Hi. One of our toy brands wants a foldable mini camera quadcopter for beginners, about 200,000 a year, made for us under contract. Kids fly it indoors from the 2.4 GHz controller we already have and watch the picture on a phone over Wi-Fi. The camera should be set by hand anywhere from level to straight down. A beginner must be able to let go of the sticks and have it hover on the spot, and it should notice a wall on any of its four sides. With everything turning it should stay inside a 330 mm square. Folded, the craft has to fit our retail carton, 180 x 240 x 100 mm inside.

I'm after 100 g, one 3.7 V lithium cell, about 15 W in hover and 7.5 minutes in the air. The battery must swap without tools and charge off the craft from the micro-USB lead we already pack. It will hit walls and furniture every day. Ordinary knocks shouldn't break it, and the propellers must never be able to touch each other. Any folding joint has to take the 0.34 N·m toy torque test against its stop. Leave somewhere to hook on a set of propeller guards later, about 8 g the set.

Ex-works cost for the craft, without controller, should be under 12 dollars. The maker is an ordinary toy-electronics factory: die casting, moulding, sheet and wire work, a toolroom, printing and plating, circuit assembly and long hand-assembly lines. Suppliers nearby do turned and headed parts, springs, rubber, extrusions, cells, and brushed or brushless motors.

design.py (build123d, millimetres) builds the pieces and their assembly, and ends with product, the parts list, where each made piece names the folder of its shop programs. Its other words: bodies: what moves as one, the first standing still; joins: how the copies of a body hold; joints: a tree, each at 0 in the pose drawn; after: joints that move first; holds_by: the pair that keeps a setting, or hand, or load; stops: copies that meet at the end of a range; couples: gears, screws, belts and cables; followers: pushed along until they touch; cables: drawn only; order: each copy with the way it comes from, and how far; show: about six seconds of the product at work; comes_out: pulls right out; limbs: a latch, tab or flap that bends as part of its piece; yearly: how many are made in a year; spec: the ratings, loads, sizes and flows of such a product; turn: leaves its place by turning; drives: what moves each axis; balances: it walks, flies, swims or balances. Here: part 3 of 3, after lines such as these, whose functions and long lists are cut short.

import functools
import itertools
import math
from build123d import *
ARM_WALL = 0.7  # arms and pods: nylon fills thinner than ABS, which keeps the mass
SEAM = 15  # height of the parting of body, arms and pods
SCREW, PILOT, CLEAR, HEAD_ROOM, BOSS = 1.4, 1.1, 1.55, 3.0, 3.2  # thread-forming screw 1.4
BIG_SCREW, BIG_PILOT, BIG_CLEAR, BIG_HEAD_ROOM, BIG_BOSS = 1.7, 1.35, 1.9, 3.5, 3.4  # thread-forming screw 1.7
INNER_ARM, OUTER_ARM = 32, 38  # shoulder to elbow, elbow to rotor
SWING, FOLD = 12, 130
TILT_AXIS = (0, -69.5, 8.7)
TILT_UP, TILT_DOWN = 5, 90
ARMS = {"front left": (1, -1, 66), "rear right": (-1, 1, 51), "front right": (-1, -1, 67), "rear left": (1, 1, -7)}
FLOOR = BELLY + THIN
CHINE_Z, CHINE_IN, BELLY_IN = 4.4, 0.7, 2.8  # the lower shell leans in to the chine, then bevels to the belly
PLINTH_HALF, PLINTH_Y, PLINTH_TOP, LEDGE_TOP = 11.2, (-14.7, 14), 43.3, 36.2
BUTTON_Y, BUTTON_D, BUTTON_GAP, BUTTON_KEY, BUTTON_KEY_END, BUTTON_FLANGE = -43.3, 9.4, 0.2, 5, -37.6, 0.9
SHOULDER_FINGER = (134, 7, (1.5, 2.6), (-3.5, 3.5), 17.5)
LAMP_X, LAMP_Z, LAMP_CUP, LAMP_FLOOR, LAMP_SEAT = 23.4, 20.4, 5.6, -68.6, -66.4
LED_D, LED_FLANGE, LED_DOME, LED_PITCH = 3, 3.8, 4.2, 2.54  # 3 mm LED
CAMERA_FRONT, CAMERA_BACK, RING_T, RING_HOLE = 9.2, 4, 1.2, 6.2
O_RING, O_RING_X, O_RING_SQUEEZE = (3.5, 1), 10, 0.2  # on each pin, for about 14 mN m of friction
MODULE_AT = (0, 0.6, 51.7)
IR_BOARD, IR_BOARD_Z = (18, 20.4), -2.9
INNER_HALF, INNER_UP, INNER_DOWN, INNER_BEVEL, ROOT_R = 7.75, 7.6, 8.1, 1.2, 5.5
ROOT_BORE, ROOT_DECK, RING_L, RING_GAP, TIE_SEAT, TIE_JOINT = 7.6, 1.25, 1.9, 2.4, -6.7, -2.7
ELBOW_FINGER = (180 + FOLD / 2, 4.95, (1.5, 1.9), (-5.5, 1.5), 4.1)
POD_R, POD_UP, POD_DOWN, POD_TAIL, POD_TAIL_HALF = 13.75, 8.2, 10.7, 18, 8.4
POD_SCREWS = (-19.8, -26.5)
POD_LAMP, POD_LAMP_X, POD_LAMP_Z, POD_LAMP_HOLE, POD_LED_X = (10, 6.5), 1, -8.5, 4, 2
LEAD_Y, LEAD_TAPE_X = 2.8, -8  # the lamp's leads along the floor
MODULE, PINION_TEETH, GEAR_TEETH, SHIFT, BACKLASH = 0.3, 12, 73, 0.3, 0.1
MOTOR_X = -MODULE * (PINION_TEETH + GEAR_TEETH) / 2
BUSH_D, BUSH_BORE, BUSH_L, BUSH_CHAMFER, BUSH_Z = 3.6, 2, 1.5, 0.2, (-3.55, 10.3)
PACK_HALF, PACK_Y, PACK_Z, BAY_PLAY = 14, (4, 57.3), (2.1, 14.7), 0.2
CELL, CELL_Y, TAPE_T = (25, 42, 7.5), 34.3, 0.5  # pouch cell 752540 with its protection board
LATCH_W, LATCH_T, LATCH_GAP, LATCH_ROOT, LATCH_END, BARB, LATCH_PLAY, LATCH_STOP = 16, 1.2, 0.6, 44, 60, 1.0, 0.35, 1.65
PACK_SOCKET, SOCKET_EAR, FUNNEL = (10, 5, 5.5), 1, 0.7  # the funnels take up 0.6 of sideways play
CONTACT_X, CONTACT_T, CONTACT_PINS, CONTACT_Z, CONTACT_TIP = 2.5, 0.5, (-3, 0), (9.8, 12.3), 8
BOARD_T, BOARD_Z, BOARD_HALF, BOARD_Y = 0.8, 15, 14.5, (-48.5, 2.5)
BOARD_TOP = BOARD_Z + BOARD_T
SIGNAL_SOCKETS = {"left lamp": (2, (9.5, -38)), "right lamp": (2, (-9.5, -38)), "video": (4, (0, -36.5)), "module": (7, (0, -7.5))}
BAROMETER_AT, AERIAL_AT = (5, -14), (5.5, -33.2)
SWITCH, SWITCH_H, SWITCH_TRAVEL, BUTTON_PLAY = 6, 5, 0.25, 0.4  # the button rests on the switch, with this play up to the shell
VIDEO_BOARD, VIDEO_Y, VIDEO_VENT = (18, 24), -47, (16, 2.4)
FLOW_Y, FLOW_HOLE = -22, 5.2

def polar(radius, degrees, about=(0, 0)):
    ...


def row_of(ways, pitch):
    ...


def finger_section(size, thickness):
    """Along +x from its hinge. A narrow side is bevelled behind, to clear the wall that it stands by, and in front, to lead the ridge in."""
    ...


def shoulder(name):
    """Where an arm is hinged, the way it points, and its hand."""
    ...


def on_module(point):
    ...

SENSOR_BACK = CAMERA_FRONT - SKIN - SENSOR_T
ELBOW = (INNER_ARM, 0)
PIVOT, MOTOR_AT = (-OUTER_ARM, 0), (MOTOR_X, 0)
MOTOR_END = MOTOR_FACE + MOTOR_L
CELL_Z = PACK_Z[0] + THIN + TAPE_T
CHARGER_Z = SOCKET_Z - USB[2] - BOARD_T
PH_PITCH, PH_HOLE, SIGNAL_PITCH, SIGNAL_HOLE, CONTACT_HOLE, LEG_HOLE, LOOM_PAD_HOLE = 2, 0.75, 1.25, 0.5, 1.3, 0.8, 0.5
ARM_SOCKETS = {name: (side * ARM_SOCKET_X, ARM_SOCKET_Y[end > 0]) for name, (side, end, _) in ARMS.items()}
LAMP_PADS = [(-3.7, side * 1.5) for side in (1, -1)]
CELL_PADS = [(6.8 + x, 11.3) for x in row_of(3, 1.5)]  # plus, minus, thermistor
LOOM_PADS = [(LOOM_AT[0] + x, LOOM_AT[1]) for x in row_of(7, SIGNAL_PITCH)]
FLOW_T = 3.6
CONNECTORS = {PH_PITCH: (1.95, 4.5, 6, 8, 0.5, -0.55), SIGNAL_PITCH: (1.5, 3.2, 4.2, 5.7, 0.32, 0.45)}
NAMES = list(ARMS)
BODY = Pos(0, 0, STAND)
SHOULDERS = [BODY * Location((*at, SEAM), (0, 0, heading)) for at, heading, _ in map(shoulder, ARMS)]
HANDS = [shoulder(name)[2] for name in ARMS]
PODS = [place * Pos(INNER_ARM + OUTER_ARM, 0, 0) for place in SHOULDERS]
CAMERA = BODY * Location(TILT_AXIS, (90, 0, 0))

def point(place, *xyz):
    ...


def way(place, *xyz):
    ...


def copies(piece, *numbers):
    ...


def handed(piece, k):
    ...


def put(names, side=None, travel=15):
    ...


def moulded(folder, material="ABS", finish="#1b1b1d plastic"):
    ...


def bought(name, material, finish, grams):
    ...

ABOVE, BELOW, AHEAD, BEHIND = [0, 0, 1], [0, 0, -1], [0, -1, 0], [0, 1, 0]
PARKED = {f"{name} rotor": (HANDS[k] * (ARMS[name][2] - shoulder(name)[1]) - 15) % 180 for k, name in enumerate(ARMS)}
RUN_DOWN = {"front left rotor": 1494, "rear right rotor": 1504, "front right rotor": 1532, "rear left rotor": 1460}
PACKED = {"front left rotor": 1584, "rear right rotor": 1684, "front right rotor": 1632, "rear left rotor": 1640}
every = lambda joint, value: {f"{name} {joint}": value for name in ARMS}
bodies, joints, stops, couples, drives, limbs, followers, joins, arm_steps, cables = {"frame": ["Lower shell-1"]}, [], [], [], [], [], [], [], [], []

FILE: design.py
def detent(name, copy, place, size, root, free, pivot, heading, hand, bend):
    """The finger as a limb that bends away from its hinge at its root; above the height free nothing else stands by it."""
    bearing, face, (_, thick), _, top = size
    foot = Location((*pivot, 0), (0, 0, heading + hand * bearing))
    xs, ys, _ = zip(*(point(foot, c[0], hand * c[1], 0) for c in finger_section(size, thick)))
    box = [[min(xs) - 0.2, min(ys) - 0.2, free], [max(xs) + 0.2, max(ys) + 0.2, top + 0.1]]
    return {"name": name, "of": copy, "box": box, "at": point(place * foot, face + thick / 2, 0, root), "axis": way(place * foot, 0, 1, 0),
            "range": [0, bend]}


def lead(d, colour, *legs):
    """legs: (body, place, [(point, direction), ...])"""
    return {"d": d, "finish": f"{colour} pvc", "through": [[body, point(place, *p), way(place, *v)] for body, place, steps in legs for p, v in steps]}


def arm_lead(k, motor, s):
    """From a motor or pod lamp, round the elbow's post and the shoulder's sleeve to the arm's plug. All its way is open at a seam."""
    name, (side, end, _), hand, lane = NAMES[k], ARMS[NAMES[k]], HANDS[k], 0.7 * motor
    # A clockwise rotor's motor takes plus at the pod's +y, an anticlockwise one's at -y. The lamp board lies face down, its plus pad at -y.
    minus = s * (hand if motor else -1) < 0
    slot = 2 * (not motor) + minus
    if motor:
        corner = lambda r, z: (*polar(r, 180 - s * 45, MOTOR_AT), z)
        start = [(corner(0.9, MOTOR_END - 0.3), (-1, s, 3)), (corner(2.4, MOTOR_END + 0.95), (-1, s, 0)), (corner(4, MOTOR_END - 0.7), BELOW),
                 (corner(4, 3.8), BELOW), ((0.5 - POD_TAIL, s * 2.7, 1.9), (-1, 0, 0))]
    else:
        floor = ARM_WALL - POD_DOWN + 0.25
        start = [((POD_LAMP_X + LAMP_PADS[0][0], s * LAMP_PADS[0][1], POD_LAMP_Z + 0.2), (-1, s * 0.5, 0)),
                 ((LEAD_TAPE_X + 1.5, s * LEAD_Y, floor), (-1, 0, 0)), ((MOTOR_X - 1.5, s * LEAD_Y, floor), (-1, 0, 0)),
                 ((MOTOR_X - 3.5, s * LEAD_Y, floor + 2), ABOVE), ((MOTOR_X - 3.5, s * LEAD_Y, -1), ABOVE),
                 ((-POD_TAIL, s * LEAD_Y, 0.9), (-1, 0, 0))]
    sided = lambda steps: [((x, hand * y, z), (u, hand * v, w)) for (x, y, z), (u, v, w) in steps]
    left, z = s * hand, 0.7 + 0.6 * slot
    outer = [((POD_SCREWS[1] - 0.5, s * 2.7, 0.9 + lane), (-1, 0, 0)), ((6.2 - OUTER_ARM, s * 0.5, 0.1 + lane), (-1, -s * 0.05, 0)),
             *sided([((4 - OUTER_ARM, left * 0.4, 0.1 + lane), (-1, 0.2, 0)),
                     ((*polar(2.75 + 0.3 * left, 55, PIVOT), 0.1 + lane), (*polar(1, 145), 0))])]
    inner = sided([((*polar(2.6 + 0.3 * left, 145, ELBOW), lane - 1.4), (*polar(1, 235), -0.7)),
                   ((INNER_ARM - 2.4 - lane, left * 0.4, -4.5), BELOW), ((INNER_ARM - 5.2, left * 0.4, lane - 6.8), (-1, 0, 0)),
                   ((19, 2 + left * 0.4, lane - 6.6), (-1, 0, 0.1)), ((10, -1.5, z - 2), (-1, -0.6, 0.5)),
                   ((0, -4.25, z), (-1, 0, 0)), ((*polar(4.3, 228), z), (*polar(1, 145), 0)), ((-ROOT_R, -1.9, z), (-1, 0.4, 0))])
    px, py = ARM_SOCKETS[name]
    px, py = px - side * CONNECTORS[PH_PITCH][5], py + side * row_of(4, PH_PITCH)[slot]
    top = BOARD_TOP + CONNECTORS[PH_PITCH][3]
    frame = [((px + side * (0.7 * slot - 0.5), py + end * 3, top + 3.5), (0, -end, 0)), ((px, py, top), BELOW)]
    if end > 0:
        frame.insert(0, ((side * (9 + 0.8 * slot), 20, top - 1), (0, -1, 0.15)))
    else:
        frame.insert(0, ((side * (13.3 + 0.6 * slot), -34.3, top - 0.8), (0, 0.3, 1)))
    colour = (("red", "blue"), ("white", "black"))[k // 2][minus] if motor else ("yellow", "green")[minus]
    return lead(0.55 if motor else 0.4, colour, (f"{name} outer arm", PODS[k], start + outer), (f"{name} inner arm", SHOULDERS[k], inner),
                ("frame", BODY, frame))


for k, name in enumerate(ARMS):
    n, hand, pod = k + 1, HANDS[k], PODS[k]
    top, bottom, propeller, arm = handed("Inner arm top", k), handed("Inner arm bottom", k), handed("Propeller", k), f"Outer arm-{n}"
    pair = lambda piece: copies(piece, 2 * n - 1, 2 * n)
    bodies[f"{name} inner arm"] = [top, bottom, f"Arm screw-{n}"]
    bodies[f"{name} outer arm"] = [arm, f"Pod cover-{n}", f"Lamp board-{n}", f"Lead tape-{n}", f"Motor-{n}", *pair("Pod screw"), *pair("Bush")]
    # The collar's two flats drive the propeller. The screw only keeps it on, and locks in the thread that it forms.
    bodies[f"{name} rotor"] = [f"Rotor shaft-{n}", f"Main gear-{n}", f"Collar-{n}", propeller, f"Propeller screw-{n}"]
    bodies[f"{name} armature"] = [f"Motor shaft-{n}", f"Pinion-{n}"]
    joints += [
        {"name": f"{name} shoulder", "type": "hinge", "on": "frame", "moves": f"{name} inner arm", "at": point(SHOULDERS[k], 0, 0, 0),
         "axis": [0, 0, -hand], "range": [0, SWING], "holds_by": ["Lower shell-1", top]},
        {"name": f"{name} elbow", "type": "hinge", "on": f"{name} inner arm", "moves": f"{name} outer arm", "at": point(pod, *PIVOT, 0),
         "axis": [0, 0, hand], "range": [0, FOLD], "holds_by": [bottom, arm], "after": PARKED},
        {"name": f"{name} rotor", "type": "hinge", "on": f"{name} outer arm", "moves": f"{name} rotor", "at": point(pod, 0, 0, BUSH_Z[1]),
         "axis": [0, 0, -hand]},
        {"name": f"{name} motor", "type": "hinge", "on": f"{name} outer arm", "moves": f"{name} armature", "at": point(pod, *MOTOR_AT, 0),
         "axis": [0, 0, -hand]}]
    stops += [{"joint": f"{name} shoulder", "at": at, "between": [bottom, "Lower shell-1"]} for at in (0, SWING)]
    stops += [{"joint": f"{name} elbow", "at": at, "between": [arm, bottom]} for at in (0, FOLD)]
    couples.append({"follows": f"{name} motor", "drive": f"{name} rotor", "ratio": -GEAR_TEETH / PINION_TEETH,
                    "between": [f"Pinion-{n}", f"Main gear-{n}"]})
    # Through 6.1 : 1 at 85%. Hover: 4,700 rpm, 3.4 mN m, 1 A. Full throttle on 3.7 V: 5,900 rpm, 5.3 mN m, 1.5 A, 45 g of thrust.
    drives.append({"joint": f"{name} rotor", "by": [f"Motor-{n}", f"Motor shaft-{n}"], "rated": 0.0035, "peak": 0.0055, "speed": 36000,
                   "brake": False})
    at, heading, _ = shoulder(name)
    limbs += [detent(f"{name} shoulder detent", "Lower shell-1", BODY, SHOULDER_FINGER, FLOOR, CHINE_Z + 0.4, at, heading, hand, 3.2),
              detent(f"{name} elbow detent", bottom, SHOULDERS[k], ELBOW_FINGER, ARM_WALL - INNER_DOWN, TIE_JOINT + 0.1, ELBOW, 0, hand, 3.4)]
    followers += [{"joint": f"{name} shoulder detent", "between": [f"{name} shoulder detent", top], "toward": -1},
                  {"joint": f"{name} elbow detent", "between": [f"{name} elbow detent", arm], "toward": -1}]
    # The motor sits on crush ribs; the other seats are knurled.
    # The tube between the bushes is filled with PAO grease, NLGI 1, before the shaft goes in, and the gear's hub gets a smear
    joins += [[a, b, "press"] for a, b in ((f"Motor-{n}", arm), (f"Pinion-{n}", f"Motor shaft-{n}"), (f"Main gear-{n}", f"Rotor shaft-{n}"),
                                           (f"Collar-{n}", f"Rotor shaft-{n}"), *((b, arm) for b in pair("Bush")))]
    joins += [[f"Lamp board-{n}", f"Pod cover-{n}", "glue"], [f"Lead tape-{n}", f"Pod cover-{n}", "glue"],  # the tape grips the lamp's leads
              [f"Arm socket-{n}", "Flight board-1", "solder"], [f"Arm plug-{n}", f"Arm socket-{n}", "press"]]
    arm_steps += [
        {"group": f"{name} motor", "steps": [put([f"Motor-{n}", f"Motor shaft-{n}"]), put(f"Pinion-{n}", BELOW, 8)]},
        {"group": f"{name} shaft", "steps": [put(f"Rotor shaft-{n}"), put(f"Main gear-{n}", ABOVE, 30)]},
        {"group": f"{name} cover", "steps": [put(f"Pod cover-{n}"), put(f"Lamp board-{n}", ABOVE), put(f"Lead tape-{n}", ABOVE)]},
        {"group": f"{name} pod", "steps": [put(arm), put(pair("Bush")[0], BELOW), put(pair("Bush")[1], ABOVE), put(f"@{name} motor", BELOW, 25),
                                           put(f"@{name} shaft", BELOW, 32),
                                           put(f"Collar-{n}", ABOVE), put(f"@{name} cover", BELOW), put(pair("Pod screw"), BELOW)]},
        {"group": f"{name} arm", "steps": [put(bottom), put(f"@{name} pod", ABOVE, 22), put(top, ABOVE, 45), put(f"Arm screw-{n}", BELOW)]}]
    cables += [arm_lead(k, motor, s) for motor in (True, False) for s in (1, -1)]

SIGNAL_TOP = BOARD_TOP + CONNECTORS[SIGNAL_PITCH][3]
SIGNAL_AT = {name: (x, y + CONNECTORS[SIGNAL_PITCH][5]) for name, (_, (x, y)) in SIGNAL_SOCKETS.items()}
VIDEO_TOP = FLOOR + TAPE_T + BOARD_T
for side, name in ((1, "left lamp"), (-1, "right lamp")):
    x, y = SIGNAL_AT[name]
    cables += [lead(0.5, colour, ("frame", BODY, [((side * LAMP_X, LAMP_SEAT + 5, LAMP_Z + s * LED_PITCH / 2), (-side * 0.3, 1, 0)),
                                                   ((side * 17, -55.5, LAMP_Z + 1 + s * 0.6), (-side, 0.7, 0.1)),
                                                   ((x - s * SIGNAL_PITCH / 2, y - 3, SIGNAL_TOP + 3), BEHIND),
                                                   ((x - s * SIGNAL_PITCH / 2, y, SIGNAL_TOP), BELOW)])) for s, colour in ((1, "red"), (-1, "black"))]
for s, colour in ((1, "red"), (-1, "black")):
    cables.append(lead(1, colour, ("battery", BODY, [((s * CONTACT_X, CELL_Y - CELL[1] / 2, CELL_Z + 5), AHEAD),
                                                      ((s * CONTACT_X, PACK_Y[0] + PACK_SOCKET[1], CELL_Z + 5.7), AHEAD)])))
for x, colour in zip(row_of(4, SIGNAL_PITCH), ("red", "black", "white", "yellow")):
    cables.append(lead(0.5, colour, ("frame", BODY, [((6.8 + x / 2, VIDEO_Y - 6, VIDEO_TOP), ABOVE), ((6.3 + x / 2, -52, 20), ABOVE),
                                                      ((6.5 + x / 2, BUTTON_Y, SIGNAL_TOP + 3.5), BEHIND),
                                                      ((3 + x, SIGNAL_AT["video"][1] - 0.5, SIGNAL_TOP + 3.5), (-1, 0.2, 0)),
                                                      ((x, SIGNAL_AT["video"][1], SIGNAL_TOP), BELOW)])))
for pad, x, colour in zip(CELL_PADS, (3.8, 4.8, 5.8), ("red", "black", "white")):
    cables.append(lead(0.5, colour, ("battery", BODY, [((x + 3, CELL_Y - CELL[1] / 2 + 2, CELL_Z + 5.7), (0, -0.3, 1)),
                                                       ((pad[0] + 0.8, pad[1] + 1.6, CELL_Z + 8), AHEAD), ((*pad, CHARGER_Z + BOARD_T), BELOW)])))
# The module's loom is 85 long: it is plugged in with the upper shell held 45 above, and then folds back over the battery.
for pad, x, colour in zip(LOOM_PADS, row_of(7, SIGNAL_PITCH), ("red", "black", "white", "yellow", "green", "blue", "grey")):
    (u, v), y = on_module(pad), SIGNAL_AT["module"][1]
    cables.append(lead(0.5, colour, ("frame", BODY, [((u, v, MODULE_AT[2] + IR_BOARD_Z), BELOW), ((u, v, PLINTH_TOP - 5), BELOW),
                                                     ((u, v + 7, 31.5), BEHIND), ((x, 21, 31.5), BEHIND), ((x, 25, 27.5), BELOW),
                                                     ((x, 21, 23.5), AHEAD), ((x, y + 4, SIGNAL_TOP + 4), AHEAD), ((x, y, SIGNAL_TOP), BELOW)])))

cables += [
    lead(0.3, "orange", ("camera", CAMERA, [((0, 0, SENSOR_BACK), BELOW), ((0, 0, -CAMERA_BACK), BELOW)]),
         ("frame", BODY, [((0, -62, 15), (0, 0.5, 1)), ((0, -58.5, 17), BEHIND), ((0, -56, 12), BELOW),
                           ((0, VIDEO_Y - 9.5, VIDEO_TOP + 1.2), BELOW)])),
    lead(0.3, "orange", ("frame", BODY, [((0, FLOW_Y - 2, FLOOR + FLOW_T + 0.15), AHEAD), ((0, -31, FLOOR + FLOW_T), (0, -1, -0.2)),
                                          ((0, VIDEO_Y + 11, VIDEO_TOP + 0.6), AHEAD)])),
    # quarter-wave aerials of the radio and the video board
    lead(0.5, "white", ("frame", BODY, [((*AERIAL_AT, BOARD_TOP), ABOVE), ((6, -28, 29), BEHIND), ((6, -13, 30), BEHIND)])),
    lead(0.5, "black", ("frame", BODY, [((-8, VIDEO_Y + 8, VIDEO_TOP), ABOVE), ((-9, -35, VIDEO_TOP + 2), BEHIND),
                                         ((-11, -10, FLOOR + 0.5), BEHIND)]))]

# The camera is tilted by hand. Its O-rings are stretched over the pins and squeezed in the seats: they brake it, and seal nothing.
bodies["camera"] = ["Camera housing-1", "Camera back-1", "Camera ring-1", "Camera module-1", *copies("Camera screw", 1, 2),
                    *copies("Camera O-ring", 1, 2)]
bodies["battery"] = ["Battery case-1", "Battery lid-1", "Cell-1", *copies("Foam tape", 3, 4), "Battery socket-1", "Cell guard-1",
                     "Charge board-1", "Charge socket-1"]
bodies["power button"] = ["Power button-1"]
bodies["switch button"] = ["Switch button-1"]
MOTOR = "coreless motor 7 x 20, knurled shaft 1, 3.7 V, 48000 rpm"
TACTILE = "tactile switch 6 x 6 x 5, surface mount, 1.6 N"
SIGNAL_PAIRS = [["Lamp socket-1", "Lamp plug-1"], ["Lamp socket-2", "Lamp plug-2"], ["Video socket-1", "Video plug-1"],
                ["Module socket-1", "Module plug-1"]]
BLACK_SCREW = {"finish": "blackened steel"}

product = {
    "name": "Foldable mini camera quadcopter",
    "yearly": 200000,
    "pieces": {
        "Lower shell": moulded("lower_shell"),
        "Upper shell": moulded("upper_shell"),
        "Power button": moulded("power_button"),
        "Nose bar": moulded("nose_bar", finish="chrome"),
        "Lamp lens": moulded("lamp_lens", "PC", "clear"),
        "Camera housing": moulded("camera_housing"),
        "Camera back": moulded("camera_back"),
        "Camera ring": moulded("camera_ring", finish="chrome"),
        "Module base": moulded("module_base"),
        "Module cap": moulded("module_cap"),
        "Battery case": moulded("battery_case"),
        "Battery lid": moulded("battery_lid"),
        "Inner arm top A": moulded("inner_arm_top_a", "PA6"),
        "Inner arm top B": moulded("inner_arm_top_b", "PA6"),
        "Inner arm bottom A": moulded("inner_arm_bottom_a", "PA6"),
        "Inner arm bottom B": moulded("inner_arm_bottom_b", "PA6"),
        "Outer arm": moulded("outer_arm", "PA6"),
        "Pod cover": moulded("pod_cover", "PA6"),
        "Propeller A": moulded("propeller_a", "PP"),
        "Propeller B": moulded("propeller_b", "PP"),
        "Main gear": moulded("main_gear", "acetal (POM)"),
        "Pinion": moulded("pinion", "PA6", "white plastic"),
        "Collar": moulded("collar", "acetal (POM)", "white plastic"),
        "Rotor shaft": {"folder": "rotor_shaft", "material": "stainless steel 420", "finish": "stainless steel"},
        "Bush": {"folder": "bush", "material": "brass C360", "finish": "brass"},
        "Battery blade": {"folder": "battery_blade", "material": "brass C260", "finish": "tin"},
        "Flight board": {"folder": "flight_board", "material": "FR4", "finish": "green plastic"},
        "Infrared board": {"folder": "infrared_board", "material": "FR4", "finish": "green plastic"},
        "Charge board": {"folder": "charge_board", "material": "FR4", "finish": "green plastic"},
        "Lamp board": {"folder": "lamp_board", "material": "FR4", "finish": "green plastic"},
        "Motor": bought(MOTOR, "steel, nickel plated", "nickel", 3.31),
        "Motor shaft": bought(MOTOR, "stainless steel", "steel", 0.18),
        "Cell": bought("lithium polymer pouch cell 752540, 3.7 V, 600 mAh, 25 C, with 10 A protection board and thermistor",
                       "foil pouch, lithium polymer", "silver foil", 13),
        "Battery socket": bought("two-way blade socket with funnelled slots and mounting ears, 5 pitch, 10 A", "PA6", "black plastic", 0.35),
        "Charge socket": bought("micro-USB B receptacle, surface mount, 5 V 1 A", "brass, nickel plated", "nickel", 0.2),
        "Cell guard": bought("self-adhesive fish-paper insulator 20 x 13 x 0.25", "card", "grey plastic", 0.07),
        "Camera module": bought("camera module 720p, 7 x 7, with lens and ribbon, 3.3 V 0.1 W", "plastic, glass", "#2a2233 plastic", 0.4),
        "Flow camera": bought("optical flow camera module, 7 x 7, with lens and ribbon, 3.3 V 0.05 W", "plastic, glass", "black plastic", 0.25),
        "Video board": bought("Wi-Fi video module for two cameras, 3.7 V 0.8 W", "circuit board", "blue plastic", 1.4),
        "Foam tape": bought("double-sided foam tape 16 x 5 x 0.5", "foam", "white plastic", 0.006),
        "Lead tape": bought("self-adhesive acetate cloth tape 4 x 10", "fabric", "black plastic", 0.008),
        "Camera O-ring": {"bought": f"ORING {O_RING[0]}x{O_RING[1]}", "material": "rubber NBR", "finish": "black rubber"},
        "Barometer foam": bought("self-adhesive open-cell foam cap 4.5 x 4.2 x 3", "foam", "black plastic", 0.01),
        "Nose lamp": {"bought": "LED 3", "finish": "clear"},
        "Infrared emitter": bought("infrared LED 3 mm, 940 nm, 50 mA, 0.07 W, legs bent", "epoxy", "#30283c plastic", 0.07),
        "Infrared receiver": bought("infrared receiver 38 kHz, 3 V, top view", "epoxy", "black plastic", 0.2),
        "Power switch": bought(TACTILE, "pa6", "black plastic", 0.25),
        "Switch button": bought(TACTILE, "pom", "grey plastic", 0.034),
        **{f"{use} {part}": bought(f"{series} {kind}, {ways} ways, {amps} A", "PA6", "white plastic", grams)
           for part, kind in (("socket", "upright header"), ("plug", "crimp housing with friction lock"))
           for use, series, ways, amps, grams in (("Arm", "JST PH", 4, 2, 0.15), ("Lamp", "PicoBlade", 2, 1, 0.04), ("Video", "PicoBlade", 4, 1, 0.07),
                                                  ("Module", "PicoBlade", 7, 1, 0.11))},
        **{f"{use} screw": {"bought": f"TAPPING {d}x{length}", **BLACK_SCREW} for use, d, length in (
            ("Shell", BIG_SCREW, 6), ("Module", BIG_SCREW, 12), ("Camera", SCREW, 8), ("Board", SCREW, 4), ("Arm", SCREW, 8), ("Pod", SCREW, 4),
            ("Propeller", SCREW, 8))},
    },
    "bodies": bodies,
    "joins": [
        *joins,
        *[[f"{piece}-{n}", "Nose bar-1", "glue"] for piece in ("Lamp lens", "Nose lamp") for n in (1, 2)],
        ["Camera ring-1", "Camera housing-1", "glue"], ["Camera module-1", "Camera housing-1", "glue"],
        *[[copy, "Infrared board-1", "solder"] for copy in (*copies("Infrared emitter", 1, 2, 3, 4), "Infrared receiver-1")],
        *[[copy, "Flight board-1", "solder"] for copy in (*copies("Battery blade", 1, 2), "Power switch-1", *(socket for socket, _ in SIGNAL_PAIRS))],
        ["Barometer foam-1", "Flight board-1", "glue"], ["Flow camera-1", "Lower shell-1", "glue"],
        *[[tape, copy, "glue"] for tape in copies("Foam tape", 1, 2) for copy in ("Lower shell-1", "Video board-1")],
        *[[tape, copy, "glue"] for tape in copies("Foam tape", 3, 4) for copy in ("Battery case-1", "Cell-1")],
        *[[plug, socket, "press"] for socket, plug in SIGNAL_PAIRS],
        ["Battery socket-1", "Battery case-1", "glue"], ["Charge board-1", "Battery case-1", "glue"], ["Cell guard-1", "Cell-1", "glue"],
        ["Charge socket-1", "Charge board-1", "solder"],
        ["Battery lid-1", "Battery case-1", "weld"],  # ultrasonic
    ],
    "joints": [
        *joints,
        {"name": "camera tilt", "type": "hinge", "on": "frame", "moves": "camera", "at": point(BODY, *TILT_AXIS), "axis": [1, 0, 0],
         "range": [-TILT_UP, TILT_DOWN], "holds_by": ["Camera O-ring-1", "Lower shell-1"]},
        {"name": "battery", "type": "slide", "on": "frame", "moves": "battery", "at": point(BODY, 0, PACK_Y[1], SEAM / 2), "axis": BEHIND,
         "range": [0, 55], "comes_out": True, "after": {"battery latch": 5}, "holds_by": ["Battery lid-1", "Upper shell-1"]},
        {"name": "power button", "type": "slide", "on": "frame", "moves": "power button", "at": point(BODY, 0, BUTTON_Y, 32), "axis": BELOW,
         "range": [-BUTTON_PLAY, SWITCH_TRAVEL]},
        {"name": "switch", "type": "slide", "on": "frame", "moves": "switch button", "at": point(BODY, 0, BUTTON_Y, BOARD_TOP + SWITCH_H),
         "axis": BELOW, "range": [0, SWITCH_TRAVEL]},
    ],
    "stops": [*stops, *[{"joint": "camera tilt", "at": at, "between": ["Camera housing-1", "Lower shell-1"]} for at in (-TILT_UP, TILT_DOWN)],
              {"joint": "battery", "at": 0, "between": ["Battery case-1", "Lower shell-1"]}],
    "couples": couples,
    "drives": drives,
    "limbs": [
        *limbs,
        {"name": "battery latch", "of": "Battery lid-1", "at": point(BODY, 0, LATCH_ROOT, PACK_Z[1] - LATCH_T / 2), "axis": [-1, 0, 0], "range": [0, 5],
         "box": [[-LATCH_W / 2 - 0.3, LATCH_ROOT, PACK_Z[1] - LATCH_T - 0.1], [LATCH_W / 2 + 0.3, LATCH_END + 0.1, PACK_Z[1] + BARB + 0.1]]},
    ],
    "followers": [*followers, {"joint": "switch", "between": ["Switch button-1", "Power button-1"], "toward": -1}],
    # Supply and signals
    #   VBAT, 3.0 to 4.2 V from the cell through its protection board and the two blades: 4 A in hover, 6.4 A at full throttle.
    #   5 V, 0.27 A from the pack's micro-USB socket, out of the craft: the charge board, with plus, minus and thermistor leads to the cell.
    #   3V0, from the flight board's regulator, 0.2 A at most: controller, radio, inertial sensor, barometer, infrared module.
    #   Each motor, 1.5 A at full throttle: VBAT, a low-side MOSFET with a flywheel diode, and a shunt; ways 1 and 2 of its arm's plug, 30 AWG.
    #   Way 1 is plus: red for the clockwise rotors, white for the anticlockwise ones, whose motors are wired the other way round.
    #   A blocked motor draws 5 A. The controller reads that on the shunts and cuts all four within 15 ms, in which the winding warms by under 2 K.
    #   Each pod lamp, 12 mA: VBAT and the lamp MOSFET; ways 3 and 4 of the same plug. Nose lamps: the same MOSFET, a two-way plug each.
    #   Plus is yellow, from way 3 to the lamp board's pad 1, and red, from way 1 of a nose lamp's plug to its anode.
    #   Video module, 0.25 A: VBAT through a high-side MOSFET, and a serial line, on four cores; a ribbon to each camera.
    #   Infrared module: 3V0, ground, four emitter lines and the receiver's output, on seven cores.
    #   The power button toggles a latch that switches the regulator. Without 3V0 every MOSFET's gate falls, whatever the firmware does,
    #   and the craft draws under 10 microamps. There are no brakes or encoders.
    "cables": cables,
    "order": [
        *arm_steps,
        {"group": "camera", "steps": [put("Camera housing-1"), put("Camera ring-1", AHEAD), put("Camera module-1", BEHIND),
                                      put("Camera back-1", BEHIND), put(copies("Camera screw", 1, 2), BEHIND),
                                      put("Camera O-ring-1", [1, 0, 0], 5), put("Camera O-ring-2", [-1, 0, 0], 5)]},
        {"group": "nose", "steps": [put("Nose bar-1"), put(copies("Lamp lens", 1, 2), AHEAD), put(copies("Nose lamp", 1, 2), BEHIND)]},
        {"group": "flight board", "steps": [put("Flight board-1"), put(["Power switch-1", "Switch button-1"], ABOVE),
                                            put([*copies("Arm socket", 1, 2, 3, 4), *(socket for socket, _ in SIGNAL_PAIRS)], ABOVE),
                                            put(copies("Battery blade", 1, 2), BELOW), put("Barometer foam-1", ABOVE)]},
        {"group": "infrared board", "steps": [put("Infrared board-1"), put(copies("Infrared emitter", 1, 2, 3, 4), ABOVE),
                                              put("Infrared receiver-1", ABOVE)]},
        {"group": "top", "steps": [put("Upper shell-1"), put("Module base-1", ABOVE), put("@infrared board", ABOVE), put("Module cap-1", ABOVE),
                                   put(copies("Module screw", 1, 2), BELOW, 45)]},
        {"group": "charge board", "steps": [put("Charge board-1"), put("Charge socket-1", ABOVE)]},
        {"group": "battery", "steps": [put("Battery case-1"), put(copies("Foam tape", 3, 4), ABOVE), put("Cell-1", ABOVE),
                                       put("Cell guard-1", ABOVE), put("@charge board", ABOVE), put("Battery socket-1", ABOVE),
                                       put("Battery lid-1", ABOVE)]},
        put("Lower shell-1"), put(copies("Foam tape", 1, 2), ABOVE, 25), put("Video board-1", ABOVE, 25), put("Flow camera-1", ABOVE, 25),
        {**put("@camera", ABOVE, 30), "turn": {"at": point(BODY, *TILT_AXIS), "axis": [1, 0, 0], "angle": TILT_DOWN}},
        put("@flight board", ABOVE, 20), put(copies("Board screw", 1, 2, 3, 4), ABOVE), put("@nose", ABOVE),
        *[put(f"@{name} arm", ABOVE, 25) for name in ARMS],
        put([*copies("Arm plug", 1, 2, 3, 4), *copies("Lamp plug", 1, 2), "Video plug-1"], ABOVE), put("Power button-1", ABOVE),
        put("Module plug-1", ABOVE),  # on its loom, under the raised upper shell
        put("@top", ABOVE, 35), put(copies("Shell screw", *range(1, 7)), BELOW, 30),
        put([handed("Propeller", k) for k in range(4)], ABOVE), put(copies("Propeller screw", 1, 2, 3, 4), ABOVE),
        put("@battery", BEHIND, 56),
    ],
    "show": [
        {"move": {"camera tilt": 50}, "seconds": 0.5},
        {"move": {"power button": SWITCH_TRAVEL}, "seconds": 0.2},
        {"move": {"power button": 0}, "light": True, "seconds": 0.2},
        {"move": every("rotor", 720), "seconds": 1.1, "steady": True},
        {"move": RUN_DOWN, "seconds": 1.2, "steady": True},
        {"move": {**PACKED, **every("elbow", FOLD), "camera tilt": 0}, "seconds": 1.4},
        {"move": {**RUN_DOWN, **every("elbow", 0)}, "seconds": 1.2},
        {"move": every("shoulder", SWING), "seconds": 0.5},
        {"move": every("shoulder", 0), "seconds": 0.5},
    ],
    "balances": True,
    "spec": {"grams": 100, "volts": 3.7, "watts": 15, "run_hours": 0.125,
             "loads": [{"joint": "front left elbow", "newton_metres": 0.34}]},  # the torque test for toys
}
